**Kick-off: powder coating reciprocator**

A firm that hires out coating equipment needs a reciprocator: a lift that stands beside a spray booth and strokes four automatic powder guns up and down. Its units change site several times a year, run two shifts, and are set up by people who have never seen them before. We expect to build 200 a year.

- Stroke 2 m, speed up to 1 m/s. The lowest gun position is 900 mm above the floor or less. Operators set both reversal points and the speed at the machine.
- Payload 40 kg, shared by the four guns. Gun mounts in the hire stock clamp on 30 mm round tube, so keep that size. Each gun brings a 16 mm hose and an 8 mm cable.
- The outer guns can be set at least 1.3 m apart, and each gun by 250 mm toward the work. The whole machine shifts by hand over at least 450 mm to set the spray distance.
- Floor strip 800 mm wide and 1.5 m long. Height below 3.4 m. Mass 280 kg at most with guns, for the lifting gear on site.
- It must not tip on a 5 degree slope with the payload at the top.
- Supply 220 V single phase, 10 A. The load must stay up when power fails.
- It works inside the booth's fence, and opening the fence door must stop it.
- Overspray settles everywhere and is blown off with compressed air. Metal near the guns must be earthed through less than 1 megohm, to EN 50177.
- One fitter with hand tools must be able to take up wear in the guide on site. Bearings and motor must be catalogue items.
- Works cost: 6,000 euros without guns.

Processes and suppliers are open.

**Design reasoning**

**Forty kilograms at arm's length**

The payload is 40 kg, or 392 N, and it hangs well forward. An arm that allows 250 mm of adjustment puts it about 460 mm ahead of the crossbar and 550 mm ahead of the mast's centre. The mast therefore carries 392 N x 0.55 m = 216 Nm at any height. The second load case is an emergency stop at full speed, which I come back to below.

The first choice is where the carriage runs. On the mast's front face it would be simple and close to the guns, but the guide would look into the overspray through a 2 m slot. I put guide, belt and counterweight behind the mast, under a sheet cover. A 6 mm steel yoke reaches forward round the mast to the crossbar. Its two legs pass through the gaps between mast and cover, which strip brushes close. A folded ramp on each leg leads the bristles over it. The price is a longer lever, but the legs are 123 mm deep: 392 N x 0.62 m over 30,000 mm³ is 8 MPa.

The mast is a 160 x 60 x 5 tube in S235. At the top of the stroke the payload leans it about 2.5 mm. A ball rail would want a machined seat 2.5 m long. I use a bought aluminium rail with two hardened shafts that holds its own 90 mm gauge, screwed to the raw tube. This serves the cost target. Four sealed track rollers run on it, and two of them have eccentric studs to take up play. The payload's moment about the rail, 233 Nm over 168 mm of roller spacing, puts about 0.7 kN along each roller's stud.

**Lifting on a 10 A socket**

A screw is out. A 25 mm screw on plain supports 2.3 m apart whips near 580 rpm, while a 25 mm lead needs 2,400 rpm for 1 m/s. A chain needs oil, and oil holds powder. I take a steel-corded T10 belt, 40 mm wide, on 44-tooth pulleys: 440 mm a turn.

A single-phase inverter has a power factor near 0.6. With 0.8 for the motor, 0.75 kW draws 750 / (0.8 x 0.6 x 220) = 7 A, and 1.5 kW would draw 14 A. So 0.75 kW it is. At 60 Hz that motor gives 4.26 Nm at 1,680 rpm. Through a worm gear of ratio 12 at 85 % it gives 43 Nm, or 620 N on the belt, at 1.03 m/s. Ratio 15 would reach only 0.82 m/s, and ratio 10 would leave 517 N.

The carriage with bars and guns weighs about 21 kg. With the payload that makes 61 kg, or 598 N, which leaves nothing for reversing. A counterweight of about 22 kg on the belt's other run balances the carriage, so the drive sees the payload's 392 N. Balancing half the payload too would need three more 20 mm plates, and these would run into the carriage. For short peaks the drive gives 930 N. With about 150 kg in motion, counting the rotor through the gear, it reverses at (930 - 392) / 150 = 3.6 m/s², or in 140 mm from full speed.

Lowering returns 392 W for half of each cycle, 196 W on average. Reversals add some 35 W. A 300 W resistor on the steel plinth takes both.

**Stopping in 100 mm**

The motor's 10 Nm spring brake holds when the power is off. Through the gear it is worth 10 x 12 / 0.07 = 1,714 N against 392 N. Two inductive switches trip 5 mm past the stroke and leave 100 mm before the rubber buffers. Height then follows: shelf at 370, two 40 mm buffers, two overtravels of 105, a 210 mm carriage and 2,000 of stroke put the mast's top at 2,870. The idler and its cap end at 3,037.

The stop also sizes the crossbar. At rest, with 10 kg on each gun, bending at the clamp is 98 N x (668 + 283) mm / 1,565 mm³ = 60 MPa, and twist comes on top. With all guns at the bar's ends and the brake falling in, the bar swings well past its resting sag. I estimate about 370 MPa, still to be tested. The 30 mm diameter is given, so the material has to answer. Stainless 304 yields near 215 MPa and 6061-T6 near 275. Cold-drawn S355 yields at 450 or more, but the order must name that state, as plain S355 yields at 355. I take it with a 3 mm wall, hard chromed so that clamps slide and earth through it. The arms see less, and are bare aluminium tube.

Each gun sits on a cross clamp with two slit bores, one for spacing and one for reach. Two screw heads in the crossbar keep the inner clamps clear of the drag chains.

**A tall machine on a small base**

The plinth is 700 mm square, folded from 3 mm sheet, with flat-bar beams and angle cross members welded under it. Ballast would help against tipping, but 60 kg of it breaks the mass limit. Instead I set the wheels as far apart as the plinth allows, 610 mm. Four vee-grooved wheels run on angle rails laid ridge up, where powder slides off. Two screwed floor locks hold the setting.

At 200 a year I stay with laser, brake press, saw, lathe and mill, and buy no dies. Most welded steel is powder coated, with threads and earth seats masked.

**Leads and controls**

Two guns share a drag chain: two hoses and two cables take 48 of its 57 mm. Sheet troughs arch the hoses over from the rear. A bonding lead takes 4 mm more in one chain on its way to the carriage, and the clamps and arms stay bare.

The PLC, inverter and touch screen sit in a gasketed box that hinges open. An encoder on the drive shaft reads 440 / 1,024 = 0.43 mm per pulse. A safety relay watches the stop button, the fence door and the resistor's thermal cut-out.

With reset, start and jog on the box, inside the fence, someone could set the yoke moving right beside him. They sit on a bought station outside the door, in view of the machine and out of reach from inside. They stay together, as reset is held down to jog off a limit switch. The station has a stop button too, in series with the door switch. One lead carries both to a 12-pole socket on the front panel, so nothing runs with the station unplugged. The screen on the box only takes settings. The station comes loose with the machine and isn't drawn.

**Building and servicing it**

The trolley goes onto its rails first, then the welded mast. The carriage is run onto the guide rail before the rail is screwed on. Shaft, pulley and gearmotor follow, then belt, yoke and counterweight, the covers, the control box, and last the arches, chains and guns. A hatch with a 122 x 384 mm opening reaches the eccentric rollers, belt clamps, counterweight shoes and switches.

The brake leaves with the gearmotor, and 392 N would then pull the carriage down. So two M8 set screws in the yoke's legs are first turned in against the mast's sides, at whatever height the carriage stands. Both must touch before either is tightened, or the first would push the carriage sideways through its rollers. At 6.4 Nm each presses with about 4 kN, and even at a friction of 0.1 the pair holds 2 x 0.1 x 4,000 = 800 N. A leg, taken as hinged at both ends, sees 4,000 N x 49 x 81 / 130 mm = 122 Nm, which over 690 mm³ is 177 MPa. Before the drive runs again, the screws go back 10 mm clear of the mast, and a nut locks each.

**Verdicts**

- Stroke 2 m: met. Speed: met, 1.03 m/s.
- Lowest gun: met, about 800 mm.
- Reversal points and speed set at the machine: to be tested with the PLC's program.
- Payload 40 kg: met for drive force. Crossbar stress, grip of the pinch clamps and roller life in two shifts are to be tested, and the bar's fatigue from reversals worked out first.
- 30 mm tube: met. Hoses and cables: they fit, but hose life at the chains' 65 mm bend is to be tested.
- Outer guns: met, up to 1,488 mm apart. Reach: met, 294 mm. Base travel: missed. The 520 mm are there, but one hard push into a stop could tip the machine.
- Floor: met, 700 x 1,290 mm. Height: met, 3,037 mm. Mass: met with the drawn guns, below 255 of 280 kg. The 40 kg payload could make it 295, so the buyer has to say if that is lifted too.
- Change of site by newcomers: not shown. Lifting points aren't in the model yet, and a set-up sheet has to be tried out.
- Slope: to be tested. I estimate 7 degrees loaded at the top.
- Supply: met at rated load, 7 of 10 A. Reversal peaks of 1.5 x 7.1 = 10.7 A need gentler ramps, and are to be tested.
- Load held without power: met, 1,714 N against 392 N. Fence door: it drops the safety relay, but stopping time and performance level have to be worked out.
- Earthing: to be tested.
- Overspray and compressed air: to be tested. The brushes and the housing's vent slots can pass powder. If they do, a second row and filter mats must go in.
- Guide wear taken up on site: to be tested, through the hatch. Catalogue bearings and motor: met.
- Cost: not costed. Quotes must be held against the 6,000 euros before release. The raw mast, the small motor and the absence of dies serve it.

Some weak spots stay open. A full-speed descent with 40 kg uses an estimated 94 to 99 of the 100 mm, so the buffers may take the rest. This must be measured with a worn brake, and the overtravel lengthened if it runs over. The outer guns sag about 12 mm; whether that will do is a question for the buyer. Nothing hooks the base to its rails, so it must be eased up to its stops. One hard push could tip it over, so the base needs claws, and the rails and their anchors a grip for them. The force of that blow has to be worked out first, and all of them sized for it. The brushes are no finger guard, and the fence has to be. The station with reset, start and jog protects only where it is screwed up outside the door, and that is left to whoever sets up, so the set-up sheet must show it. The gearmotor comes off without moving the pulley, but only after the control box and housing are off. The brake goes with it and the payload would drop if the fitter forgot the two lock screws, so the gearbox needs a warning plate. Their grip on dusty paint is to be tested before anyone relies on it.

The model that follows lacks three changes, and its release waits for them:

- hold-down on the rails
- lifting points
- warning plate at the gearbox

design.py (build123d, millimetres) builds the pieces and their assembly, and ends with product, the parts list, where each made piece names the folder of its shop programs. Its other words: bodies: what moves as one, the first standing still; joins: how the copies of a body hold; joints: a tree, each at 0 in the pose drawn; stops: copies that meet at the end of a range; loops: pins that close a linkage; couples: gears, screws, belts and cables; cables: drawn only; order: each copy with the way it comes from, and how far; show: about six seconds of the product at work; stands: false if it is held, hung or bolted down; mounted: what a wall, door or bench holds; bends: pressed aside as the other moves; carries: the load of its use; yearly: how many are made in a year; spec: the ratings, loads, sizes and flows of such a product; drives: what moves each axis; tools: tool points with their payload; unit: two parts of one bought reducer or screw. Part 1 of 4:

FILE: design.py
"""Powder coating reciprocator, 2 m stroke, four guns.

x runs along the floor rails toward the control box, the guns point to -x, y runs along the crossbar, z is up.
"""
import functools
import math

from build123d import *


# ---- Floor rails: angle 50 x 50 x 4 laid ridge up, stops of angle 45 x 45 x 4
ANGLE_LEG, ANGLE_WALL = 50, 4
RAIL_FRONT, RAIL_LENGTH, RAIL_Y = -380, 1200, 268
RIDGE_Z = (ANGLE_LEG + ANGLE_WALL) / math.sqrt(2)
STOP_LEG, STOP_WIDTH, ANCHOR_D, ANCHOR_X = 45, 90, 11, 24

# ---- Plinth and running gear
PLINTH, PLINTH_HEIGHT, PLINTH_T, PLINTH_Z = 700, 92, 3, 50
PLINTH_TOP = PLINTH_Z + PLINTH_HEIGHT
FRAME_TOP = PLINTH_TOP - PLINTH_T
WHEEL_D, WHEEL_WIDTH, WHEEL_GROOVE, WHEEL_X = 80, 40, 14, 305  # as far apart as the plinth allows, against tipping
WHEEL_RELIEF, WHEEL_BORE = 3, 27
WHEEL_Z = RIDGE_Z + WHEEL_D / 2 - WHEEL_GROOVE
BEARING_BORE, BEARING_D, BEARING_WIDTH, BEARING_SEAT = 15, 32, 9, 31.98  # ball bearing 6002 in a seat 32 N7
AXLE_D, AXLE_HEAD_D, AXLE_HEAD, AXLE_END = 14.98, 22, 4, 5
CLIP_GROOVE_D, CLIP_T = 12, 1.3  # E-clip DIN 6799 12
SPACER_D, SPACER_BORE, SPACER_LENGTH, SPACER_PLAY = 20, 15.1, 5.8, 0.4
SLEEVE_SPAN = WHEEL_WIDTH - 2 * BEARING_WIDTH  # between the two bearings of a wheel, and of the idler
BEAM_T, BEAM_LENGTH, BEAM_DEPTH = 4, 680, 90
BEAM_HALF = WHEEL_WIDTH / 2 + SPACER_LENGTH + SPACER_PLAY + BEAM_T
AXLE_GRIP = 2 * BEAM_HALF + 0.5
MEMBER_LENGTH, MEMBER_GAUGE = 2 * (RAIL_Y - BEAM_HALF), 28
LOCK_X, LOCK_Y, LOCK_ROD, LOCK_PITCH, LOCK_LIFT = 140, 318, 230, 1.75, 35  # M12
BOSS_D, BOSS_LENGTH, PAD_D, PAD_HEIGHT, PAD_FLOOR, PAD_NUT = 25, 25, 25, 18, 6, 6
KNOB_D, KNOB_HEIGHT, KNOB_THREAD = 56, 36, 16

# ---- Mast and what is welded to it
MAST_FRONT, MAST_DEPTH, MAST_WIDTH, MAST_WALL, MAST_CORNER, MAST_TOP = -206, 60, 160, 5, 10, 2870
MAST_BACK = MAST_FRONT + MAST_DEPTH
BASE_T, BASE_BACK, BASE_HALF = 10, 70, 135
BASE_TOP = PLINTH_TOP + BASE_T
BASE_BOLT_X, BASE_BOLT_Y, BASE_EARTH_AT = (-176, 45), 110, (-125, -120)
UPRIGHT_T, UPRIGHT_Y, UPRIGHT_BACK, DRIVER_HOLE = 8, 50, 10, 18
PLATE_T, PLATE_BEND, PLATE_HALF, PLATE_FLANGE = 6, 8, 77, 48  # shelf and head plate
SHELF_TOP, SHELF_NECK, SHELF_SCREW_Y = 370, (40, 55), 40  # the neck (x and half width) clears the motor
RIB_HEIGHT, RIB_X = 40, (-200, 25)
HEAD_TOP = MAST_TOP + PLATE_T

# ---- Cover and cap
SKIN_T, COVER_BEND = 1.5, 4
COVER_FRONT, COVER_BACK, COVER_HALF, COVER_Z, COVER_TOP, COVER_LIP = -120, 70, 130, 380, 2915, 20
COVER_SCREW_Y, COVER_SCREW_RISE = 56, 28
COVER_SLOT = 11  # under the heads of the upper screws, for the tolerance of the welded mast
CAP_TOP, CAP_BACK = 3037, COVER_BACK - SKIN_T
HATCH_X, HATCH_Z, HATCH_RIM = (-110, 48), (410, 830), 18  # service hatch in the cover's far side

# ---- Strip brushes between mast and cover
BRUSH_Y, BRUSH_FOOT, BRUSH_CHANNEL, BRUSH_PINCH = (109, 124), 2, (9, 5), 3
BRUSH_SCREW_Y, BRUSH_SCREWS, BRUSH_SCREW_PITCH = 118.5, 7, 410
BRISTLE_T, BRISTLE_TIP_X, BRISTLE_LEAD = 1.5, -158, (8, 58)
RAMP_X, RAMP_T, RAMP_LAP, RAMP_NOSE, RAMP_ANGLE = (-175, -130), 2, 3, 28, 30

# ---- Guide: a double-shaft roller rail, gauge 90, and four track rollers LFR5301
GUIDE_Z, GUIDE_LENGTH, GUIDE_PITCH, GUIDE_END, GUIDE_SCREW_Y = 385, 2460, 120, 30, 24
GUIDE_WEB, GUIDE_HEIGHT, GUIDE_RIDGE = 6, 21, (37, 47)
TRACK_D, TRACK_Y, TRACK_X = 10, 45, MAST_BACK + 15
ROLLER_D, ROLLER_WIDTH, ROLLER_REACH, ROLLER_Z = 42, 19, 24, 84  # reach: from the roller's axis to the shaft's
ROLLER_Y, ROLLER_RACE, ROLLER_STAND = TRACK_Y + ROLLER_REACH, 22, 15
STUD_D, STUD_THREAD, ECCENTRICITY = 12, 19, 1

# ---- Carriage
# A limit switch trips just past each end of the stroke, and the brake stops the carriage in the overtravel
STROKE, OVERTRAVEL, TRIP = (-435, 1565), 105, 5
LIFT_RANGE = (STROKE[0] - OVERTRAVEL, STROKE[1] + OVERTRAVEL)  # buffer to buffer
CARRIAGE_X, CARRIAGE_T, CARRIAGE_HALF, CARRIAGE_HEIGHT, CARRIAGE_Z = TRACK_X + ROLLER_STAND, 12, 92, 210, 1055
CARRIAGE_BACK = CARRIAGE_X + CARRIAGE_T
STRIKER_DEPTH, STRIKER_WIDTH, STRIKER_T = 16, 30, 6
YOKE_FRONT, YOKE_BACK, YOKE_T, YOKE_BEND, YOKE_Z, YOKE_HEIGHT = -243, -100, 6, 8, 1087, 123
YOKE_HALF = CARRIAGE_HALF + YOKE_T
YOKE_TAB, YOKE_SCREW_Z, YOKE_THREAD = (28, 70), range(1028, 1149, 30), 12
HOLD_X, HOLD_Y = MAST_FRONT + 15, 120  # outer ends of the two screws that clamp the carriage to the mast before the gearmotor comes off
FLAT_WIDTH, FLAT_T = 35, 5  # flat bar for the chain bar and the arch bar
CHAIN_BAR_X = -221
BOND_Y = 135  # lugs of the carriage's bonding lead
CHAIN_BAR_Z = YOKE_Z - FLAT_WIDTH / 2

# ---- Belt drive: T10 belt 40 wide, ISO 17396, on pulleys of 44 teeth
BELT_PITCH, BELT_WIDTH, BELT_BACK, TOOTH_HEIGHT, TOOTH_ROOT, TOOTH_TIP = 10, 40, 2, 2.5, 5.3, 3.5
PULLEY_TEETH, PULLEY_R, PULLEY_WIDTH, PULLEY_FLANGE_D, HUB_D, HUB_LENGTH = 44, 69.1, 46, 144, 60, 16
CLAMP_LENGTH, CLAMP_WIDTH, CLAMP_T, CLAMP_COVER_T, CLAMP_GROOVE, CLAMP_GROOVE_DEPTH = 160, 70, 14, 6, 5.5, 2.7
CLAMP_GAUGE, CLAMP_SINK = 27, 6.5
CLAMP_CLOSERS = [(y, z) for y in (-CLAMP_GAUGE, CLAMP_GAUGE) for z in (-65, -15, 15, 65)]  # close a clamp on the belt
CLAMP_BOLTS = [(y, z) for y in (-CLAMP_GAUGE, CLAMP_GAUGE) for z in (-40, 40)]  # hold the closed clamp on the carriage
DRIVE_X, DRIVE_Z, IDLER_Z = CARRIAGE_X - CLAMP_T + PULLEY_R, 235, 2945
CHEEK_HALF, CHEEK_HEIGHT, CHEEK_REACH, CHEEK_SLOT, TENSION_Y = 35, 139, 36, 20, 50
CHEEK_Y = WHEEL_WIDTH / 2 + SPACER_LENGTH + SPACER_PLAY
SPINDLE_LENGTH = 124
SHAFT_D, SHAFT_ENDS, STUB_D, STUB_LENGTH = 24.98, (-92, 157), 8, 13
KEY_WIDTH, KEY_HEIGHT, KEY_LENGTH, KEYWAY_DEPTH, KEY_Y = 8, 7, 50, 4, (-8, 103)  # DIN 6885 A

# ---- Gearmotor: worm box of size 63 with an IEC 80 B14 brake motor
WORM_RATIO, WORM_OFFSET, GEARBOX_WIDTH, SLEEVE_LENGTH, MOTOR_FACE = 12, 63, 106, 112, 95
GEARBOX_Y = UPRIGHT_Y + GEARBOX_WIDTH / 2
SPIGOT_D, GEARBOX_CIRCLE = 80, 95
GEARBOX_HOLES = [(GEARBOX_CIRCLE / 2 * math.cos(math.radians(a)), GEARBOX_CIRCLE / 2 * math.sin(math.radians(a))) for a in (45, 135, 225, 315)]
MOTOR_D, MOTOR_BODY, MOTOR_LENGTH = 156, 185, 290
UNIT_BOLTS, UNIT_FLANGE = 99, 13  # flange bearing UCFL205
ENCODER_Y, ENCODER_D, ENCODER_LENGTH, ENCODER_PILOT, ENCODER_CIRCLE = -129, 40, 39, 20, 30
ENCODER_HOLES = [(ENCODER_CIRCLE / 2 * math.cos(math.radians(a)), ENCODER_CIRCLE / 2 * math.sin(math.radians(a))) for a in (0, 120, 240)]
BRACKET_T, BRACKET_HALF, BRACKET_FOOT, BRACKET_HOLE, BRACKET_SETTING = 2, 28, 34, (19, 22), 1.5
COUPLING_Y, COUPLING_D, COUPLING_LENGTH = -95, 19, 25

# ---- Counterweight, buffers and limit switches
WEIGHT_T, WEIGHT_WIDTH, WEIGHT_HEIGHT, WEIGHT_Z, WEIGHT_PLATES = 20, 210, 210, 2185, 2
WEIGHT_BOLTS = [(y, z) for y in (-62, 62) for z in (-45, 45)]
WEIGHT_BACK = DRIVE_X + PULLEY_R - CLAMP_T
WEIGHT_FRONT = WEIGHT_BACK - (WEIGHT_PLATES + 1) * WEIGHT_T
ROD_D, ROD_Y, ROD_STAND, ROD_THREAD, ROD_GAP, ROD_SOCKET = 16, 62, 17, 18, 3, (8.2, 18)
ROD_X, ROD_LENGTH = WEIGHT_BACK + ROD_STAND, MAST_TOP - SHELF_TOP - ROD_GAP
SHOE_WIDTH, SHOE_HEIGHT, SHOE_BORE, SHOE_HOLES, SHOE_Z = 50, 30, 16.5, 34, 85
BUFFER_D, BUFFER_HEIGHT, BUFFER_STUD, BUFFER_X, BUFFER_Y = 35, 40, 10, (-103, -36), 62  # a pair for the carriage and a pair for the counterweight
SWITCH_SPOT = BUFFER_HEIGHT + OVERTRAVEL - TRIP
SWITCH_GAP, SWITCH_T, SWITCH_BODY, SWITCH_HOLES, SWITCH_THREAD = 3, 10, (SWITCH_SPOT - 22, SWITCH_SPOT + 8), (SWITCH_SPOT - 18, SWITCH_SPOT - 10), 8
SWITCH_BRACKET_T, SWITCH_BRACKET_HALF, SWITCH_FOOT_HOLES, SWITCH_SETTING, UPPER_SWITCH_Y = 3, 10, (16, 30), 4, 30

# ---- Housing
HOUSING_T, HOUSING_FRONT, HOUSING_BACK, HOUSING_HALF, HOUSING_HEIGHT = 2, -209, 345, 245, 243
HOUSING_TOP = PLINTH_TOP + HOUSING_HEIGHT
ROOF_ANGLE, SHOULDER_ANGLE, ROOF_FRONT = 40, 26.5, COVER_BACK + 0.5
FOOT_FLANGE, DECK_FLANGE, FRONT_FLANGE = 60, 37, 26
HOUSING_SCREWS = [(x, side * 197) for side in (-1, 1) for x in (-120, -5)]
FRONT_SCREW_Y, FRONT_SCREW_Z, INLET_AT, INTERLOCK_AT, INLET_D, FRONT_EARTH_AT = 230, (40, 203), (-150, 170), (-110, 170), 20, (-150, 120)
DECK_T, DECK_SIDE_SCREWS, DECK_FRONT_SCREW = 3, [(-192, 222), (47, 222)], (-192, 117)
ACCESS_X, ACCESS_Z, ACCESS_SIZE, ACCESS_SCREWS, ACCESS_WINDOW = 96, 266, 180, 160, 140
VENT_LENGTH, VENT_WIDTH, VENT_Z = 76, 7, (4, 26, 48)
GROMMET_X, GROMMET_Y, GROMMET_HOLE, ROOF_WINDOW = 125, (35, 85), 32, 44
ROOF_CABLES = {"mains": (0, 5.5, -2, 8.5), "motor": (0, -6, -2, 9.5), "brake": (0, 0, 7, 6), "resistor": (0, 0, -9.5, 6.5),
               "encoder": (1, 5, 0, 6), "lower limit": (1, -5, -3, 4), "upper limit": (1, -5, 4, 4), "interlock": (1, 2, 8.5, 7),
               "cut-out": (1, 1, -8.5, 4)}  # grommet, across, up the roof, diameter
RESISTOR_AT, RESISTOR_SIZE, RESISTOR_HOLES, SIDE_EARTH_AT = (190, -130), (215, 60, 30), 200, (-FRONT_SCREW_Y, 120)

# ---- Control box
BOX_HALF, BOX_TOP, BOX_BACK, BOX_DESK_X, DESK_ANGLE, UNDERCUT_ANGLE = 125, 1018, 263, 141, 54, 56
PANEL_T, FLOOR_LIP = 4, 4
PANEL_FACE = COVER_BACK + PANEL_T
PANEL_SCREWS = [(y, z) for y in (-98, 98) for z in (815, 985)]
HINGE_X, HINGE_Y, HINGE_WIDTH, HINGE_R, HINGE_LEAF, HINGE_T, HINGE_HOLES, HINGE_HOLE_REACH = 201, 87, 50, 6, 28, 4, 30, 18
HINGE_RISE = PANEL_T + HINGE_R + 0.2
RIM_WIDTH, RIM_SILL, RIM_HEEL, RIM_GAP, GASKET_WIDTH, GASKET_T = 13.5, 34, 36, 3.6, 10, 5
BOX_SCREW_X, BOX_SCREW_D, BOX_SCREW_HEAD, BOX_SCREW_SHOULDER, BOX_SCREW_THREAD = 100, 26, 13, (8, 17), 10
KEEPER_LENGTH, KEEPER_WIDTH, KEEPER_T = 38, 25, 12
SCREEN, SCREEN_CUTOUT, SCREEN_GLASS, SCREEN_ALONG, BEZEL, SCREEN_DEPTH = (204, 145), (192, 138), (154, 88), 110, 6, 28
STOP_BUTTON_AT, BUTTON_D, BOX_EARTH_AT = (195, 770), 22, (190, 630)
DIN_UPPER, DIN_LOWER, DIN_HEIGHT = (0, 885, 210), (50, 715, 110), 7.5  # y, z and length of top-hat rails EN 60715
INVERTER_AT, INVERTER_SIZE, INVERTER_FLANGE, HEAT_SINK = (-62, 716), (72, 130, 95), (84, 162), (66, 124, 30)
INVERTER_HOLES = [(y, z) for y in (-32, 32) for z in (-73, 73)]
EARTH_AT = (-5, 650)
BREAKER_Y, CONTACTOR_Y, SAFETY_Y, RELAY_Y, PLC_Y = -86, -45, -14, 10, 60
PANEL_HOLES = {
    "din": [(y + side * (length / 2 - 8), z) for y, z, length in (DIN_UPPER, DIN_LOWER) for side in (-1, 1)],
    "inverter": [(INVERTER_AT[0] + y, INVERTER_AT[1] + z) for y, z in INVERTER_HOLES],
    "earth": [EARTH_AT],
}

# ---- Hose arches and drag chains
ARCH_X, ARCH_Z, ARCH_Y, ARCH_WIDTH, ARCH_T, ARCH_R, ARCH_LEAN, ARCH_NOSE = 170, 1665, 188, 85, 2, 130, 13.5, 12
ARCH_BAR_Z, ARCH_FOOT_Z, ARCH_LEG, ARCH_SCREW_Y, CHAIN_SCREWS = 1652, 825, 860, 92, 56
ARCH_FLOOR_R = ARCH_X - COVER_BACK - FLAT_T - ARCH_T
STRAP_LENGTH, STRAP_ALONG = 50, (85, 405, 725)
LINK_PITCH, LINK_HEIGHT, LINK_WIDTH, LINK_INSIDE, LINK_BAR, LINK_PIN, LINK_BEND, LINKS = 46, 35, 78, (57, 25), 18, 12, 42, 29
CHAIN_TAIL, CHAIN_TONGUE = 40, 4
CHAIN_START = (COVER_BACK - LINK_HEIGHT / 2, ARCH_BAR_Z - CHAIN_TAIL)
CHAIN_END_OFFSET = 9
CHAIN_END = (CHAIN_BAR_X - CHAIN_END_OFFSET, CHAIN_BAR_Z - CHAIN_TAIL)
CHAIN_LOOP_BEND = LINK_BEND - 3

# ---- Crossbar, arms and guns
TUBE_D, TUBE_WALL, CLAMP_BORE, SLIT = 30, 3, 30.1, 2
BAR_LENGTH, BAR_Z, BAR_STAND = 1530, 1160, 23
BAR_X = YOKE_FRONT - BAR_STAND
BAR_CLAMP_Y, BAR_CLAMP_WIDTH, BAR_CLAMP_HEIGHT, BAR_CLAMP_SCREWS, BAR_CLAMP_SINK = 22, 40, 72, (20, 50), 9
BAR_STOP_Y, BAR_STOP_HEAD = 230, 8.5  # two screw heads keep the arms outside the drag chains and the cover
CROSS_SIDE, CROSS_OFFSET, CROSS_END, CROSS_SCREW, CROSS_SCREWS, CROSS_SINK = 42, 40, 33, 24, 22, 7
ARM_Z, ARM_LENGTH, PIVOT_X = BAR_Z + CROSS_OFFSET, 415, -675
HOLDER_D, HOLDER_HALF, HOLDER_TOP, HOLDER_BOTTOM, HOLDER_SPIGOT_D, HOLDER_SPIGOT, HOLDER_SCREW = 40, 25, 8, 15.5, 24.4, 35, 20
HOLDER_NECK_D, HOLDER_UNDERCUT, ARM_BORE, ARM_BORE_DEPTH = 23.6, 3, 24.5, 37
GUN_PLATE_T, GUN_PLATE_WIDTH, GUN_PLATE_REACH, GUN_SCREW_X, GUN_LUG_X = 10, 30, 90, -56, -86
PLUG_D, PLUG_LENGTH = 34, 20
GUN_Y, GUN_SWIVEL = (-710, -325, 325, 710), (-8, 6, 0, 0)
GUN_NOSE, GUN_TAIL, GUN_CAP, GUN_HALF, GUN_BARREL_Z, GUN_DIP = -185, 32, 16, 20.5, 13, 2
GUN_CREASE, GUN_CREASE_DEPTH = [(-125, 8), (GUN_TAIL + 8, 34), (GUN_TAIL + 8, 23)], 2.5  # x and z of the sunk wedge in each flank
GUN_SEAM = [(GUN_TAIL, 4), (GUN_TAIL + 8, 22), (GUN_TAIL, 44)]  # x and z of the point that the body makes into the rear cap
POWDER_TUBE_D, POWDER_TUBE_REACH = 18, 56
# Gun body: x, half width, bottom, widest line, top, fullness of the shoulders
GUN_ROWS = [(GUN_NOSE, 19, -6, 13, 32, 0.71), (-162, 19.5, -4, 12, 44, 0.72), (-134, 20, -2, 11, 53, 0.74), (-108, GUN_HALF, 1, 14, 55, 0.8),
            (-56, GUN_HALF, 1, 18, 56, 0.82), (-42, GUN_HALF, 1, 19, 61, 0.82), (-6, GUN_HALF, 1, 24, 63, 0.82), (GUN_TAIL, GUN_HALF, 1, 28, 64, 0.82)]

# ---- Screws
CLEARANCE = {3: 3.4, 4: 4.5, 5: 5.5, 6: 6.6, 8: 9, 10: 11, 12: 13.5}
PITCH = {3: 0.5, 4: 0.7, 5: 0.8, 6: 1, 8: 1.25, 10: 1.5, 12: 1.75}
ACROSS_FLATS = {4: 7, 5: 8, 6: 10, 8: 13, 10: 16, 12: 18}
CLINCH = {4: (5.4, 7.9, 2), 5: (6.4, 8.7, 2), 6: (8.7, 11, 4)}  # hole, body and height of self-clinching nuts

SIDES = (-1, 1)
X, Y, Z = Vector(1, 0, 0), Vector(0, 1, 0), Vector(0, 0, 1)
CUT = Mode.SUBTRACT
STANDING = (Align.CENTER, Align.CENTER, Align.MIN)


# =====================================================================================================================
# Features
# =====================================================================================================================
def sin(degrees):
    return math.sin(math.radians(degrees))


def cos(degrees):
    return math.cos(math.radians(degrees))


def tan(degrees):
    return math.tan(math.radians(degrees))


def both(half):
    return (-half, half)


def facing(at, way):
    """A place whose z points along way."""
    return Location(Plane(origin=at, z_dir=way))


def block(x, y, z, mode=Mode.ADD):
    """A box between three pairs of limits."""
    with Locations((sum(x) / 2, sum(y) / 2, sum(z) / 2)):
        Box(abs(x[1] - x[0]), abs(y[1] - y[0]), abs(z[1] - z[0]), mode=mode)


def rounds(points, way, d, length, mode=Mode.ADD):
    """Cylinders that start at the points and run along way."""
    with Locations(*[facing(p, way) for p in points]):
        Cylinder(d / 2, length, align=STANDING, mode=mode)


def holes(points, way, d, depth):
    rounds(points, way, d, depth, CUT)


def pilot_depth(size, depth):
    return depth + 3 * PITCH[size]


def blind_threads(points, way, size, depth):
    """Tapped holes, drilled three pitches deeper than their thread."""
    holes(points, way, size, depth)
    holes(points, way, size - PITCH[size], pilot_depth(size, depth))


def run(section, plane, span, mode=Mode.ADD):
    """Extrudes a sketch between two distances from a plane."""
    extrude(plane.offset(min(span)) * section, amount=abs(span[1] - span[0]), dir=plane.z_dir, mode=mode)


def outline(points, radii=None):
    """A polygon; radii rounds the corners that it lists by their index."""
    with BuildSketch() as sketch:
        Polygon(*points, align=None)
        for index, radius in (radii or {}).items():
            fillet(sketch.vertices().sort_by_distance((*points[index], 0))[0], radius)
    return sketch.sketch


def plate(u, v, corner):
    """A rectangle between two pairs of limits, with round corners."""
    with BuildSketch() as sketch:
        with Locations((sum(u) / 2, sum(v) / 2)):
            RectangleRounded(abs(u[1] - u[0]), abs(v[1] - v[0]), corner)
    return sketch.sketch


def slots(centres, length, width, angle=0):
    with BuildSketch() as sketch:
        with Locations(*centres):
            SlotOverall(length, width, rotation=angle)
    return sketch.sketch


def folded(points, t, radius=None):
    """The section of a bent sheet: the points follow one face, the metal lies to their left, radius is the inside one."""
    radius = radius or t
    line = [Vector(*p) for p in points]
    ways = [(b - a).normalized() for a, b in zip(line, line[1:])]
    lefts = [Z.cross(w) for w in ways]
    other = [p + (a + b) * (t / (1 + a.dot(b))) for p, a, b in zip(line, lefts[:1] + lefts, lefts + lefts[-1:])]
    radii = {}
    for i in range(1, len(line) - 1):
        turns_left = ways[i - 1].cross(ways[i]).Z > 0
        radii[i] = radius + t * turns_left
        radii[2 * len(line) - 1 - i] = radius + t * (not turns_left)
    return outline([(p.X, p.Y) for p in line + other[::-1]], radii)


def turned(points, radii=None, mode=Mode.ADD):
    """Revolves a profile of (radius, z) about z."""
    revolve(Plane.XZ * outline(points, radii), Axis.Z, mode=mode)


def hexagon(across_flats):
    with BuildSketch() as sketch:
        RegularPolygon(across_flats / 2, 6, major_radius=False)
    return sketch.sketch


def angle_section(leg):
    return outline([(0, 0), (leg, 0), (leg, ANGLE_WALL), (ANGLE_WALL, ANGLE_WALL), (ANGLE_WALL, leg), (0, leg)])


def tray(half_x, half_y, height, t):
    """A sheet with four skirts folded down; the skirts lap at the corners, which are welded."""
    bend, gap = 2 * t, 0.2
    run(folded([(half_y, 0), (half_y, height), (-half_y, height), (-half_y, 0)], t), Plane.YZ, both(half_x - bend))
    run(folded([(half_x, 0), (half_x, height), (-half_x, height), (-half_x, 0)], t), Plane.XZ, both(half_y - bend))
    for side in SIDES:
        block(both(half_x), (side * half_y, side * (half_y - t)), (0, height - bend))
        block((side * half_x, side * (half_x - t)), both(half_y - t - gap), (0, height - bend))


# =====================================================================================================================
# Floor rails, plinth and running gear
# =====================================================================================================================
BASE_BOLTS = [(x, side * BASE_BOLT_Y) for x in BASE_BOLT_X for side in SIDES]
LOCKS = [(LOCK_X, side * LOCK_Y) for side in SIDES]
RESISTOR_SCREWS = [(RESISTOR_AT[0] + side * RESISTOR_HOLES / 2, RESISTOR_AT[1]) for side in SIDES]


def make_floor_rail():
    with BuildPart() as rail:
        run(angle_section(ANGLE_LEG), Plane.YZ, (0, RAIL_LENGTH))
    return rail.part


def make_rail_stop():
    with BuildPart() as stop:
        run(angle_section(STOP_LEG), Plane.XZ, both(STOP_WIDTH / 2))
        holes([(ANCHOR_X, 0, 0)], Z, ANCHOR_D, ANGLE_WALL)
    return stop.part


def make_plinth():
    with BuildPart() as plinth:
        tray(PLINTH / 2, PLINTH / 2, PLINTH_HEIGHT, PLINTH_T)
        holes([(*p, PLINTH_HEIGHT) for p in BASE_BOLTS], -Z, CLEARANCE[10], PLINTH_T)
        holes([(*p, PLINTH_HEIGHT) for p in LOCKS], -Z, CLEARANCE[12], PLINTH_T)
        holes([(*p, PLINTH_HEIGHT) for p in HOUSING_SCREWS], -Z, CLINCH[6][0], PLINTH_T)
        holes([(*p, PLINTH_HEIGHT) for p in RESISTOR_SCREWS], -Z, CLINCH[4][0], PLINTH_T)
    return plinth.part


def make_wheel_beam():
    """Flat bar on edge; a pair of them carries two wheels"""
    with BuildPart() as beam:
        block(both(BEAM_LENGTH / 2), both(BEAM_T / 2), (-BEAM_DEPTH, 0))
        holes([(x, -BEAM_T / 2, WHEEL_Z - FRAME_TOP) for x in both(WHEEL_X)], Y, BEARING_BORE, BEAM_T)
    return beam.part


def make_cross_member():
    with BuildPart() as member:
        run(angle_section(ANGLE_LEG), Plane.XZ, both(MEMBER_LENGTH / 2))
        holes([(MEMBER_GAUGE, side * BASE_BOLT_Y, 0) for side in SIDES], Z, CLEARANCE[10], ANGLE_WALL)
    return member.part


def wheel_profile():
    """Half of the wheel's section, from the middle of the bore round to the root of the vee."""
    rim, half, seat = WHEEL_D / 2, WHEEL_WIDTH / 2, BEARING_SEAT / 2
    apex, relief = rim - WHEEL_GROOVE, WHEEL_RELIEF / 2
    return [(WHEEL_BORE / 2, half - BEARING_WIDTH), (seat, half - BEARING_WIDTH), (seat, half - 0.5), (seat + 0.5, half),
            (rim - 1, half), (rim, half - 1), (rim, WHEEL_GROOVE), (apex + relief, relief), (apex - 1, relief)]


def make_wheel():
    with BuildPart() as wheel:
        turned(wheel_profile() + [(r, -z) for r, z in wheel_profile()[::-1]])
    return wheel.part


def make_wheel_axle():
    r, groove, end = AXLE_D / 2, AXLE_GRIP + CLIP_T + 0.05, AXLE_GRIP + AXLE_END
    with BuildPart() as axle:
        turned([(0, -AXLE_HEAD), (AXLE_HEAD_D / 2, -AXLE_HEAD), (AXLE_HEAD_D / 2, 0), (r, 0), (r, AXLE_GRIP), (CLIP_GROOVE_D / 2, AXLE_GRIP),
                (CLIP_GROOVE_D / 2, groove), (r, groove), (r, end - 1), (r - 1, end), (0, end)])
    return axle.part


def bush(length):
    rounds([(0, 0, 0)], Z, SPACER_D, length)
    holes([(0, 0, 0)], Z, SPACER_BORE, length)


def make_bearing_spacer():
    with BuildPart() as spacer:
        bush(SPACER_LENGTH)
    return spacer.part


def make_bearing_sleeve():
    with BuildPart() as sleeve:
        bush(SLEEVE_SPAN)
    return sleeve.part


def make_lock_boss():
    with BuildPart() as boss:
        turned([(6, 0), (BOSS_D / 2, 0), (BOSS_D / 2, BOSS_LENGTH - 1), (BOSS_D / 2 - 1, BOSS_LENGTH), (6, BOSS_LENGTH)])
    return boss.part


# =====================================================================================================================
# Mast
# =====================================================================================================================
GUIDE_HOLES = [GUIDE_END + i * GUIDE_PITCH for i in range((GUIDE_LENGTH - 2 * GUIDE_END) // GUIDE_PITCH + 1)]
ENCODER_FEET = [(DRIVE_X + side * BRACKET_HOLE[0], ENCODER_Y + BRACKET_HOLE[1]) for side in SIDES]
RAIL_SCREWS = [(side * GUIDE_SCREW_Y, z) for side in SIDES for z in GUIDE_HOLES]
BUFFERS = [(x, side * BUFFER_Y) for x in BUFFER_X for side in SIDES]
RODS = [(ROD_X, side * ROD_Y) for side in SIDES]
# Both switches stand on the shelf: one sees the carriage come down, the other the counterweight, as the carriage nears the top
SWITCH_AT = [(CARRIAGE_BACK + SWITCH_GAP + SWITCH_T, 0, 1), (WEIGHT_FRONT - SWITCH_GAP - SWITCH_T, UPPER_SWITCH_Y, -1)]
SWITCH_FEET = [(x + way * reach, y) for x, y, way in SWITCH_AT for reach in SWITCH_FOOT_HOLES]
HEAD_SCREWS = [(side * COVER_SCREW_Y, MAST_TOP + COVER_SCREW_RISE) for side in SIDES]
SHELF_SCREWS = [(side * SHELF_SCREW_Y, SHELF_TOP - PLATE_T + COVER_SCREW_RISE) for side in SIDES]


def make_base_plate():
    with BuildPart() as base:
        run(plate((MAST_FRONT, BASE_BACK), both(BASE_HALF), 10), Plane.XY, (0, BASE_T))
        holes([(*p, 0) for p in BASE_BOLTS], Z, CLEARANCE[10], BASE_T)
        holes([(*p, 0) for p in ENCODER_FEET], Z, 6, BASE_T)
        holes([(*BASE_EARTH_AT, 0)], Z, 4, BASE_T)
    return base.part


def make_mast():
    """Rectangular tube about its own axis, tapped for the guide rail."""
    length, back = MAST_TOP - BASE_TOP, MAST_DEPTH / 2
    with BuildPart() as mast:
        run(plate(both(back), both(MAST_WIDTH / 2), MAST_CORNER), Plane.XY, (0, length))
        run(plate(both(back - MAST_WALL), both(MAST_WIDTH / 2 - MAST_WALL), MAST_CORNER - MAST_WALL), Plane.XY, (0, length), CUT)
        holes([(back, y, GUIDE_Z + z - BASE_TOP) for y, z in RAIL_SCREWS], -X, 5, MAST_WALL)
    return mast.part


def upright():
    """The blank of both drive uprights, about the drive shaft; they also brace the foot of the mast."""
    block((MAST_BACK - DRIVE_X, UPRIGHT_BACK - DRIVE_X), (BASE_TOP - DRIVE_Z, SHELF_TOP - PLATE_T - DRIVE_Z), (0, UPRIGHT_T))


def make_gearbox_upright():
    with BuildPart() as part:
        upright()
        holes([(0, 0, 0)], Z, SPIGOT_D + 0.4, UPRIGHT_T)  # takes the 80 h8 spigot of the worm box
        holes([(*p, 0) for p in GEARBOX_HOLES], Z, CLEARANCE[8], UPRIGHT_T)
    return part.part


def make_bearing_upright():
    with BuildPart() as part:
        upright()
        holes([(0, 0, 0)], Z, 40, UPRIGHT_T)
        holes([(*p, 0) for p in GEARBOX_HOLES], Z, DRIVER_HOLE, UPRIGHT_T)  # a driver reaches the gearbox screws through these and the pulley's
        holes([(0, side * UNIT_BOLTS / 2, 0) for side in SIDES], Z, CLEARANCE[12], UPRIGHT_T)
    return part.part


def end_plate(front, back, cover_screws):
    """The blank of the shelf and the head plate: four buffers are screwed into it, and the cover to its flange."""
    run(folded([(front, 0), (back, 0), (back, PLATE_FLANGE)], PLATE_T, PLATE_BEND), Plane.XZ, both(PLATE_HALF))
    holes([(*p, 0) for p in BUFFERS], Z, 8, PLATE_T)
    holes([(back, y, COVER_SCREW_RISE) for y, _ in cover_screws], -X, 6, PLATE_T)


def make_shelf():
    """The guide rods and both limit switches stand on it"""
    back = COVER_BACK - SKIN_T
    with BuildPart() as shelf:
        end_plate(MAST_BACK, back, SHELF_SCREWS)
        for side in SIDES:
            block((SHELF_NECK[0], back), (side * SHELF_NECK[1], side * PLATE_HALF), (0, PLATE_FLANGE), CUT)
        run(slots([(DRIVE_X + side * PULLEY_R, 0) for side in SIDES], BELT_WIDTH + 22, 16, 90), Plane.XY, (0, PLATE_T), CUT)
        holes([(*p, 0) for p in RODS], Z, CLEARANCE[8], PLATE_T)
        holes([(*p, 0) for p in SWITCH_FEET], Z, 5, PLATE_T)
    return shelf.part


def make_head_plate():
    """Two screws in it pin the tops of the guide rods, whose length so needn't match the welded mast's"""
    with BuildPart() as head:
        end_plate(MAST_FRONT + 3, CAP_BACK - SKIN_T, HEAD_SCREWS)
        holes([(*p, 0) for p in RODS], Z, 8, PLATE_T)
        run(plate((DRIVE_X - PULLEY_R - 8, DRIVE_X + PULLEY_R + 8), both(PULLEY_WIDTH / 2 + 2), 4), Plane.XY, (0, PLATE_T), CUT)
    return head.part


def make_head_rib():
    """Flat bar on edge; carries the belt's pull from an idler cheek onto the mast"""
    with BuildPart() as rib:
        block(RIB_X, both(PLATE_T / 2), (0, RIB_HEIGHT))
    return rib.part


def make_idler_cheek():
    """Guides one end of the idler spindle in a slot; the tension screw hangs in its flange"""
    with BuildPart() as cheek:
        run(folded([(CHEEK_REACH, CHEEK_HEIGHT), (0, CHEEK_HEIGHT), (0, 0)], PLATE_T, PLATE_BEND), Plane.YZ, both(CHEEK_HALF))
        run(slots([(0, IDLER_Z - HEAD_TOP)], CHEEK_SLOT + BEARING_BORE, BEARING_BORE + 0.3, 90), Plane.XZ, (0, -PLATE_T), CUT)
        holes([(0, TENSION_Y - CHEEK_Y, CHEEK_HEIGHT)], -Z, CLEARANCE[8], PLATE_T)
    return cheek.part


def make_idler_spindle():
    r, half = AXLE_D / 2, SPINDLE_LENGTH / 2
    with BuildPart() as spindle:
        turned([(0, -half), (r - 1, -half), (r, 1 - half), (r, half - 1), (r - 1, half), (0, half)])
        holes([(0, -r, side * TENSION_Y) for side in SIDES], Y, 8, 2 * r)
    return spindle.part


def make_drive_shaft():
    r, (near, far), stub = SHAFT_D / 2, SHAFT_ENDS, (STUB_D - 0.02) / 2
    with BuildPart() as shaft:
        turned([(0, near - STUB_LENGTH), (stub - 0.5, near - STUB_LENGTH), (stub, near - STUB_LENGTH + 0.5), (stub, near), (r - 1, near), (r, near + 1),
                (r, far - 1), (r - 1, far), (0, far)])
        run(slots([(0, z) for z in KEY_Y], KEY_LENGTH, KEY_WIDTH, 90), Plane.YZ, (r - KEYWAY_DEPTH, r), CUT)
    return shaft.part


def make_encoder_bracket():
    """Its slots set the encoder in line with the drive shaft"""
    axis = DRIVE_Z - BASE_TOP
    setting = lambda centres, width, angle: slots(centres, width + BRACKET_SETTING, width, angle)
    with BuildPart() as bracket:
        run(folded([(0, axis + 25), (0, 0), (BRACKET_FOOT, 0)], BRACKET_T), Plane.YZ, both(BRACKET_HALF))
        run(setting([(0, axis)], ENCODER_PILOT + 0.3, 90), Plane.XZ, (0, -BRACKET_T), CUT)
        run(setting([(x, axis + z) for x, z in ENCODER_HOLES], CLEARANCE[3], 90), Plane.XZ, (0, -BRACKET_T), CUT)
        run(setting([(side * BRACKET_HOLE[0], BRACKET_HOLE[1]) for side in SIDES], CLEARANCE[6], 0), Plane.XY, (0, BRACKET_T), CUT)
    return bracket.part


def make_switch_bracket():
    """Its slots set the gap between the switch and the plate that it sees"""
    with BuildPart() as bracket:
        run(folded([(0, SWITCH_BODY[1]), (0, 0), (SWITCH_FOOT_HOLES[1] + 9, 0)], SWITCH_BRACKET_T), Plane.XZ, both(SWITCH_BRACKET_HALF))
        run(slots([(x, 0) for x in SWITCH_FOOT_HOLES], CLEARANCE[5] + SWITCH_SETTING, CLEARANCE[5]), Plane.XY, (0, SWITCH_BRACKET_T), CUT)
        holes([(0, 0, z) for z in SWITCH_HOLES], X, CLEARANCE[3], SWITCH_BRACKET_T)
    return bracket.part


# =====================================================================================================================
# Carriage and counterweight
# =====================================================================================================================
ROLLERS = [(side * ROLLER_Y, end * ROLLER_Z) for side in SIDES for end in SIDES]
ROLLER_STUDS = [(y, z - ECCENTRICITY * (y > 0)) for y, z in ROLLERS]  # the far studs are eccentric, and take up the play
BAR_CLAMP_HOLES = [(a * BAR_CLAMP_SCREWS[0] / 2, b * BAR_CLAMP_SCREWS[1] / 2) for a in SIDES for b in SIDES]
BAR_SCREWS = [(side * BAR_CLAMP_Y + y, BAR_Z + z) for side in SIDES for y, z in BAR_CLAMP_HOLES]
CHAIN_SCREW_Y = [side * ARCH_Y + end * CHAIN_SCREWS / 2 for side in SIDES for end in SIDES]
SHOES = [(side * ROD_Y, end * SHOE_Z) for side in SIDES for end in SIDES]
SHOE_SCREWS = [(y + side * SHOE_HOLES / 2, z) for y, z in SHOES for side in SIDES]
CLAMP_GROOVES = [(i + 0.5) * BELT_PITCH - CLAMP_LENGTH / 2 for i in range(CLAMP_LENGTH // BELT_PITCH)]


def make_carriage_plate():
    with BuildPart() as carriage:
        run(plate(both(CARRIAGE_HALF), both(CARRIAGE_HEIGHT / 2), 5), Plane.XY, (0, CARRIAGE_T))
        holes([(*p, 0) for p in ROLLER_STUDS], Z, STUD_D, CARRIAGE_T)
        holes([(*p, 0) for p in CLAMP_BOLTS], Z, CLEARANCE[6], CARRIAGE_T)
        holes([(*p, 0) for p in CLAMP_CLOSERS], Z, 13, CARRIAGE_T)  # a key reaches the clamp's own screws through these
        for side in SIDES:
            blind_threads([(side * CARRIAGE_HALF, z - CARRIAGE_Z, CARRIAGE_T / 2) for z in YOKE_SCREW_Z], -side * X, 6, YOKE_THREAD)
    return carriage.part


def make_striker():
    """Widens the carriage plate's edge where a buffer meets it, clear of the rollers"""
    with BuildPart() as striker:
        block((0, STRIKER_DEPTH), both(STRIKER_WIDTH / 2), both(STRIKER_T / 2))
    return striker.part


def make_yoke():
    """Reaches round the mast from the carriage plate to the crossbar."""
    half = YOKE_HALF
    with BuildPart() as yoke:
        run(folded([(YOKE_BACK, half), (YOKE_FRONT, half), (YOKE_FRONT, -half), (YOKE_BACK, -half)], YOKE_T, YOKE_BEND), Plane.XY, (0, YOKE_HEIGHT))
        for side in SIDES:  # tabs behind the brushes
            block((YOKE_BACK - YOKE_TAB[0], YOKE_BACK), (side * CARRIAGE_HALF, side * half), (-YOKE_TAB[1], 0))
        holes([(CARRIAGE_X + CARRIAGE_T / 2, -half, z - YOKE_Z) for z in YOKE_SCREW_Z], Y, CLEARANCE[6], 2 * half)
        holes([(HOLD_X, -half, YOKE_HEIGHT / 2)], Y, 8, 2 * half)
        holes([(YOKE_FRONT, y, z - YOKE_Z) for y, z in BAR_SCREWS], X, CLEARANCE[8], YOKE_T)
    return yoke.part


def make_brush_ramp():
    """Lies on a leg of the yoke. Its two noses run under the bristles and lead them over the leg"""
    half, (inward, onward) = YOKE_HEIGHT / 2 + RAMP_LAP, (RAMP_NOSE * f(RAMP_ANGLE) for f in (sin, cos))
    with BuildPart() as ramp:
        run(folded([(-inward, half + onward), (0, half), (0, -half), (-inward, -half - onward)], RAMP_T), Plane.YZ, RAMP_X)
    return ramp.part


def flat_bar():
    block((0, FLAT_T), both(ARCH_Y + ARCH_WIDTH / 2), both(FLAT_WIDTH / 2))
    holes([(0, y, 0) for y in CHAIN_SCREW_Y], X, CLEARANCE[6], FLAT_T)


def make_chain_bar():
    with BuildPart() as bar:
        flat_bar()
        holes([(0, BOND_Y, 0)], X, 4, FLAT_T)
    return bar.part


def clamp_plate(thickness, screws, hole):
    block(both(CLAMP_WIDTH / 2), both(CLAMP_LENGTH / 2), (0, thickness))
    holes([(*p, 0) for p in screws], Z, hole, thickness)


def make_belt_clamp():
    """Its grooves take sixteen teeth of the T10 belt"""
    with BuildPart() as clamp:
        clamp_plate(CLAMP_T, CLAMP_CLOSERS + CLAMP_BOLTS, CLEARANCE[6])
        holes([(*p, 0) for p in CLAMP_CLOSERS], Z, 11, CLAMP_SINK)
        with Locations(*[(0, y, CLAMP_T - CLAMP_GROOVE_DEPTH) for y in CLAMP_GROOVES]):
            Box(CLAMP_WIDTH, CLAMP_GROOVE, CLAMP_GROOVE_DEPTH, align=STANDING, mode=CUT)
    return clamp.part


def make_clamp_nut_plate():
    with BuildPart() as cover:
        clamp_plate(CLAMP_COVER_T, CLAMP_CLOSERS + CLAMP_BOLTS, 6)
    return cover.part


def make_clamp_cover():
    with BuildPart() as cover:
        clamp_plate(CLAMP_COVER_T, CLAMP_CLOSERS, CLEARANCE[6])
    return cover.part


def weight_slab(hole):
    run(plate(both(WEIGHT_WIDTH / 2), both(WEIGHT_HEIGHT / 2), 8), Plane.XY, (0, WEIGHT_T))
    holes([(*p, 0) for p in WEIGHT_BOLTS], Z, hole, WEIGHT_T)


def make_weight_carrier():
    with BuildPart() as carrier:
        weight_slab(10)
        holes([(*p, 0) for p in CLAMP_CLOSERS + SHOE_SCREWS], Z, 6, WEIGHT_T)
    return carrier.part


def make_weight_plate():
    with BuildPart() as slab:
        weight_slab(CLEARANCE[10])
    return slab.part


def make_weight_shoe():
    """Half of a guide that runs dry on its rod. Its acetal is the black antistatic kind, and earths the counterweight"""
    with BuildPart() as shoe:
        block((-ROD_STAND, 0), both(SHOE_WIDTH / 2), both(SHOE_HEIGHT / 2))
        holes([(0, 0, -SHOE_HEIGHT / 2)], Z, SHOE_BORE, SHOE_HEIGHT)
        holes([(0, side * SHOE_HOLES / 2, 0) for side in SIDES], -X, CLEARANCE[6], ROD_STAND)
    return shoe.part


def make_guide_rod():
    with BuildPart() as rod:
        rounds([(0, 0, 0)], Z, ROD_D, ROD_LENGTH)
        blind_threads([(0, 0, 0)], Z, 8, ROD_THREAD)
        holes([(0, 0, ROD_LENGTH)], -Z, *ROD_SOCKET)
    return rod.part


# =====================================================================================================================
# Cover, cap and housing
# =====================================================================================================================
ROOF = Plane(origin=(HOUSING_BACK, 0, HOUSING_HEIGHT), x_dir=(-cos(ROOF_ANGLE), 0, sin(ROOF_ANGLE)), z_dir=(sin(ROOF_ANGLE), 0, cos(ROOF_ANGLE)))
ROOF_LENGTH = (HOUSING_BACK - ROOF_FRONT) / cos(ROOF_ANGLE) - HOUSING_T * tan(ROOF_ANGLE)
ACCESS_HOLES = [(a * ACCESS_SCREWS / 2, b * ACCESS_SCREWS / 2) for a in SIDES for b in SIDES]
HINGE_SCREW_Y = [side * HINGE_Y + end * HINGE_HOLES / 2 for side in SIDES for end in SIDES]
BRUSH_Z = HOUSING_TOP + DECK_T + 1
BRUSH_LENGTH = COVER_TOP - BRUSH_Z - 6
BRUSH_MIDDLE = BRUSH_Z + BRUSH_LENGTH / 2
BRUSH_SCREW_Z = [BRUSH_MIDDLE + (i - BRUSH_SCREWS // 2) * BRUSH_SCREW_PITCH for i in range(BRUSH_SCREWS)]
HATCH_SCREWS = [(x, z) for x in (HATCH_X[0] + HATCH_RIM / 2, HATCH_X[1] - HATCH_RIM / 2) for z in (HATCH_Z[0] + HATCH_RIM / 2, sum(HATCH_Z) / 2, HATCH_Z[1] - HATCH_RIM / 2)]


def on_roof(x, y, along=0.0, above=0.0):
    """A point of the roof, in the housing's coordinates."""
    return ROOF.from_local_coords(((HOUSING_BACK - x) / cos(ROOF_ANGLE) + along, -y, above))


def heat_sink_window(z, play):
    """For the inverter's heat sink, in a piece whose origin is at this height."""
    return plate([INVERTER_AT[0] + y for y in both(HEAT_SINK[0] / 2 + play)], [INVERTER_AT[1] - z + v for v in both(HEAT_SINK[1] / 2 + play)], play)


def make_cap():
    with BuildPart() as cap:
        half = (CAP_BACK - MAST_FRONT) / 2
        tray(half, MAST_WIDTH / 2, CAP_TOP - MAST_TOP, SKIN_T)
        holes([(half, side * COVER_SCREW_Y, COVER_SCREW_RISE) for side in SIDES], -X, CLEARANCE[6], SKIN_T)
    return cap.part


def make_cover():
    height, bend, lip = COVER_TOP - COVER_Z, COVER_BEND + SKIN_T, COVER_HALF - COVER_LIP
    through = lambda points, d: holes([(COVER_BACK, y, z - COVER_Z) for y, z in points], -X, d, SKIN_T)
    with BuildPart() as cover:
        run(folded([(COVER_FRONT, -lip), (COVER_FRONT, -COVER_HALF), (COVER_BACK, -COVER_HALF), (COVER_BACK, COVER_HALF), (COVER_FRONT, COVER_HALF), (COVER_FRONT, lip)], SKIN_T, COVER_BEND),
            Plane.XY, (0, height - bend))
        for side in SIDES:  # top flanges close the gap beside the cap
            flange = [(side * COVER_HALF, height - 10), (side * COVER_HALF, height), (side * (MAST_WIDTH / 2 + 1), height)]
            run(folded(flange[::side], SKIN_T, COVER_BEND), Plane.YZ, (COVER_FRONT + bend + 0.5, COVER_BACK - bend - 0.5))
        through(SHELF_SCREWS, CLEARANCE[6])
        run(slots([(y, z - COVER_Z) for y, z in HEAD_SCREWS], COVER_SLOT, CLEARANCE[6], 90), Plane.YZ, (COVER_BACK - SKIN_T, COVER_BACK), CUT)
        through(PANEL_SCREWS + [(side * ARCH_SCREW_Y, ARCH_BAR_Z) for side in SIDES], CLINCH[6][0])
        holes([(COVER_FRONT, side * BRUSH_SCREW_Y, z - COVER_Z) for side in SIDES for z in BRUSH_SCREW_Z], X, CLINCH[4][0], SKIN_T)
        through(sum(PANEL_HOLES.values(), []), 7)  # room for the tips of the back plate's screws
        run(heat_sink_window(COVER_Z, 4), Plane.YZ, (COVER_BACK - SKIN_T, COVER_BACK), CUT)
        hatch = plate((HATCH_X[0] + HATCH_RIM, HATCH_X[1] - HATCH_RIM), (HATCH_Z[0] + HATCH_RIM - COVER_Z, HATCH_Z[1] - HATCH_RIM - COVER_Z), 12)
        run(hatch, Plane.XZ, (-COVER_HALF, SKIN_T - COVER_HALF), CUT)
        holes([(x, COVER_HALF, z - COVER_Z) for x, z in HATCH_SCREWS], -Y, CLINCH[5][0], SKIN_T)
    return cover.part


def make_hatch():
    """Behind it the eccentric rollers, belt clamps, shoes and limit switches are reached, with the carriage or the counterweight run down"""
    with BuildPart() as hatch:
        run(plate(HATCH_X, HATCH_Z, 5), Plane.XY, (0, SKIN_T))
        holes([(*p, 0) for p in HATCH_SCREWS], Z, CLEARANCE[5], SKIN_T)
    return hatch.part

def housing_side():
    """The side at -y: a wall with three flanges, and the leaning shoulder under the roof."""
    t, wall, top, bend = HOUSING_T, -HOUSING_HALF, HOUSING_HEIGHT, 2 * HOUSING_T
    front, back, rise = HOUSING_FRONT + t, HOUSING_BACK - t, ROOF_LENGTH * sin(ROOF_ANGLE) - t * cos(ROOF_ANGLE)
    shoulder = Plane(origin=(0, wall, top), x_dir=X, z_dir=(0, -cos(SHOULDER_ANGLE), sin(SHOULDER_ANGLE)))
    under_roof = lambda s: back - (s * cos(SHOULDER_ANGLE) + t * tan(ROOF_ANGLE / 2)) / tan(ROOF_ANGLE)
    tip, start = (rise - 2) / cos(SHOULDER_ANGLE), 3
    block((front + bend, back), (wall, wall + t), (bend, top - bend))
    run(folded([(wall, 10), (wall, 0), (wall + FOOT_FLANGE, 0)], t), Plane.YZ, (front + bend, back))
    run(folded([(wall + DECK_FLANGE, top), (wall, top), (wall, top - 10)], t), Plane.YZ, (front + bend, ROOF_FRONT - t))
    run(folded([(front, wall + FRONT_FLANGE), (front, wall), (front + 10, wall)], t), Plane.XY, (bend, top - bend))
    run(folded([(wall + start * sin(SHOULDER_ANGLE), top + start * cos(SHOULDER_ANGLE)), (wall, top), (wall, top - 10)], t), Plane.YZ, (ROOF_FRONT, under_roof(start)))
    run(outline([(ROOF_FRONT, start), (under_roof(start), start), (under_roof(tip), tip), (ROOF_FRONT, tip)]), shoulder, (0, -t))
    access = Plane.XZ.offset(HOUSING_HALF).shift_origin((ACCESS_X, wall, ACCESS_Z - PLINTH_TOP))
    run(plate(both(ACCESS_WINDOW / 2), both(ACCESS_WINDOW / 2), 12), access, (0, -t), CUT)
    holes([access.from_local_coords(p) for p in ACCESS_HOLES], Y, CLINCH[5][0], t)
    holes([(x, -y, top) for x, y in DECK_SIDE_SCREWS], -Z, CLINCH[5][0], t)
    holes([(front, -FRONT_SCREW_Y, z) for z in FRONT_SCREW_Z], X, CLINCH[5][0], t)
    holes([(x, y, 0) for x, y in HOUSING_SCREWS if y < 0], Z, 8, t)


def make_near_side():
    with BuildPart() as side:
        housing_side()
        holes([(HOUSING_FRONT + HOUSING_T, *SIDE_EARTH_AT)], X, 4, HOUSING_T)  # for the housing's earth stud, behind the front panel
    return side.part


def make_far_side():
    with BuildPart() as side:
        housing_side()
        mirror(side.part, about=Plane.XZ, mode=Mode.REPLACE)
    return side.part


def make_housing_back():
    """Rear wall and sloping roof."""
    start = 3
    half = lambda s: HOUSING_HALF - max(s * sin(ROOF_ANGLE), 0) * tan(SHOULDER_ANGLE)
    knee = ROOF.from_local_coords((start, 0, 0))
    with BuildPart() as back:
        run(folded([(HOUSING_BACK, 0), (HOUSING_BACK, HOUSING_HEIGHT), (knee.X, knee.Z)], HOUSING_T), Plane.XZ, both(HOUSING_HALF))
        run(outline([(start, -HOUSING_HALF), (ROOF_LENGTH, -half(ROOF_LENGTH)), (ROOF_LENGTH, half(ROOF_LENGTH)), (start, HOUSING_HALF)]), ROOF, (0, -HOUSING_T))
        window = ROOF.to_local_coords(on_roof(GROMMET_X, sum(GROMMET_Y) / 2))
        run(slots([(window.X, window.Y)], GROMMET_Y[1] - GROMMET_Y[0] + ROOF_WINDOW, ROOF_WINDOW, 90), ROOF, (0, -HOUSING_T), CUT)  # under the grommets
        holes([on_roof(HINGE_X, y, HINGE_HOLE_REACH) for y in HINGE_SCREW_Y], -ROOF.z_dir, CLINCH[4][0], HOUSING_T)
    return back.part


GUSSET_WIDTH = HOUSING_HALF - HOUSING_T / cos(SHOULDER_ANGLE) - COVER_HALF - 1


def make_housing_gusset():
    """Closes the front of a shoulder, above the deck."""
    with BuildPart() as gusset:
        run(outline([(0, 0), (GUSSET_WIDTH, 0), (2, (GUSSET_WIDTH - 2) / tan(SHOULDER_ANGLE)), (0, (GUSSET_WIDTH - 2) / tan(SHOULDER_ANGLE))]), Plane.XY, (0, HOUSING_T))
    return gusset.part


def make_front_panel():
    t, top = HOUSING_T, HOUSING_HEIGHT
    with BuildPart() as panel:
        block((0, t), both(HOUSING_HALF), (0, top - 2 * t))
        for side in SIDES:
            run(folded([(30, top), (0, top), (0, top - 10)], t), Plane.XZ, (side * (MAST_WIDTH / 2 + 2), side * (HOUSING_HALF - DECK_FLANGE - 1)))
        holes([(DECK_FRONT_SCREW[0] - HOUSING_FRONT, side * DECK_FRONT_SCREW[1], top) for side in SIDES], -Z, CLINCH[5][0], t)
        holes([(0, side * FRONT_SCREW_Y, z) for side in SIDES for z in FRONT_SCREW_Z], X, CLEARANCE[5], t)
        holes([(0, *INLET_AT), (0, *INTERLOCK_AT)], X, INLET_D + 0.3, t)
        holes([(0, *FRONT_EARTH_AT)], X, CLEARANCE[4], t)
    return panel.part


def make_deck_plate():
    """One half of the deck; the other is the same piece turned over."""
    mast, cover, back, step = MAST_WIDTH / 2 + 1, COVER_HALF + 0.5, ROOF_FRONT - 1, COVER_FRONT - 2.5
    with BuildPart() as deck:
        run(outline([(HOUSING_FRONT, mast), (step, mast), (step, cover), (back, cover), (back, HOUSING_HALF - 2), (HOUSING_FRONT, HOUSING_HALF - 2)], {4: 3, 5: 3}), Plane.XY, both(DECK_T / 2))
        holes([(*p, -DECK_T / 2) for p in DECK_SIDE_SCREWS + [DECK_FRONT_SCREW]], Z, CLEARANCE[5], DECK_T)
    return deck.part


def make_access_plate():
    with BuildPart() as access:
        run(plate(both(ACCESS_SIZE / 2), both(ACCESS_SIZE / 2), 2), Plane.XY, (0, HOUSING_T))
        run(slots([(0, z) for z in VENT_Z], VENT_LENGTH, VENT_WIDTH), Plane.XY, (0, HOUSING_T), CUT)
        holes([(*p, 0) for p in ACCESS_HOLES], Z, CLEARANCE[5], HOUSING_T)
    return access.part


# =====================================================================================================================
# Control box, about the axis of its hinges
# =====================================================================================================================
HINGE_AXIS = on_roof(HINGE_X, 0, 0, HINGE_RISE) + Z * PLINTH_TOP
UNDERCUT = Plane(origin=(HINGE_R * sin(UNDERCUT_ANGLE), 0, -HINGE_R * cos(UNDERCUT_ANGLE)), x_dir=(cos(UNDERCUT_ANGLE), 0, sin(UNDERCUT_ANGLE)),
                 z_dir=(sin(UNDERCUT_ANGLE), 0, -cos(UNDERCUT_ANGLE)))
DESK = Plane(origin=Vector(BOX_DESK_X + SCREEN_ALONG * cos(DESK_ANGLE), 0, BOX_TOP - SCREEN_ALONG * sin(DESK_ANGLE)) - HINGE_AXIS, x_dir=Y,
             z_dir=(sin(DESK_ANGLE), 0, cos(DESK_ANGLE)))


def box_profile():
    """The outside of the box, from the hinges up and forward to the back plate."""
    back, top, desk = BOX_BACK - HINGE_AXIS.X, BOX_TOP - HINGE_AXIS.Z, BOX_DESK_X - HINGE_AXIS.X
    low = UNDERCUT.from_local_coords((HINGE_R + 0.5, 0, 0))
    return [(low.X, low.Z), (back, low.Z + (back - low.X) * tan(UNDERCUT_ANGLE)), (back, top - (back - desk) * tan(DESK_ANGLE)), (desk, top), (PANEL_FACE + 0.5 - HINGE_AXIS.X, top)]
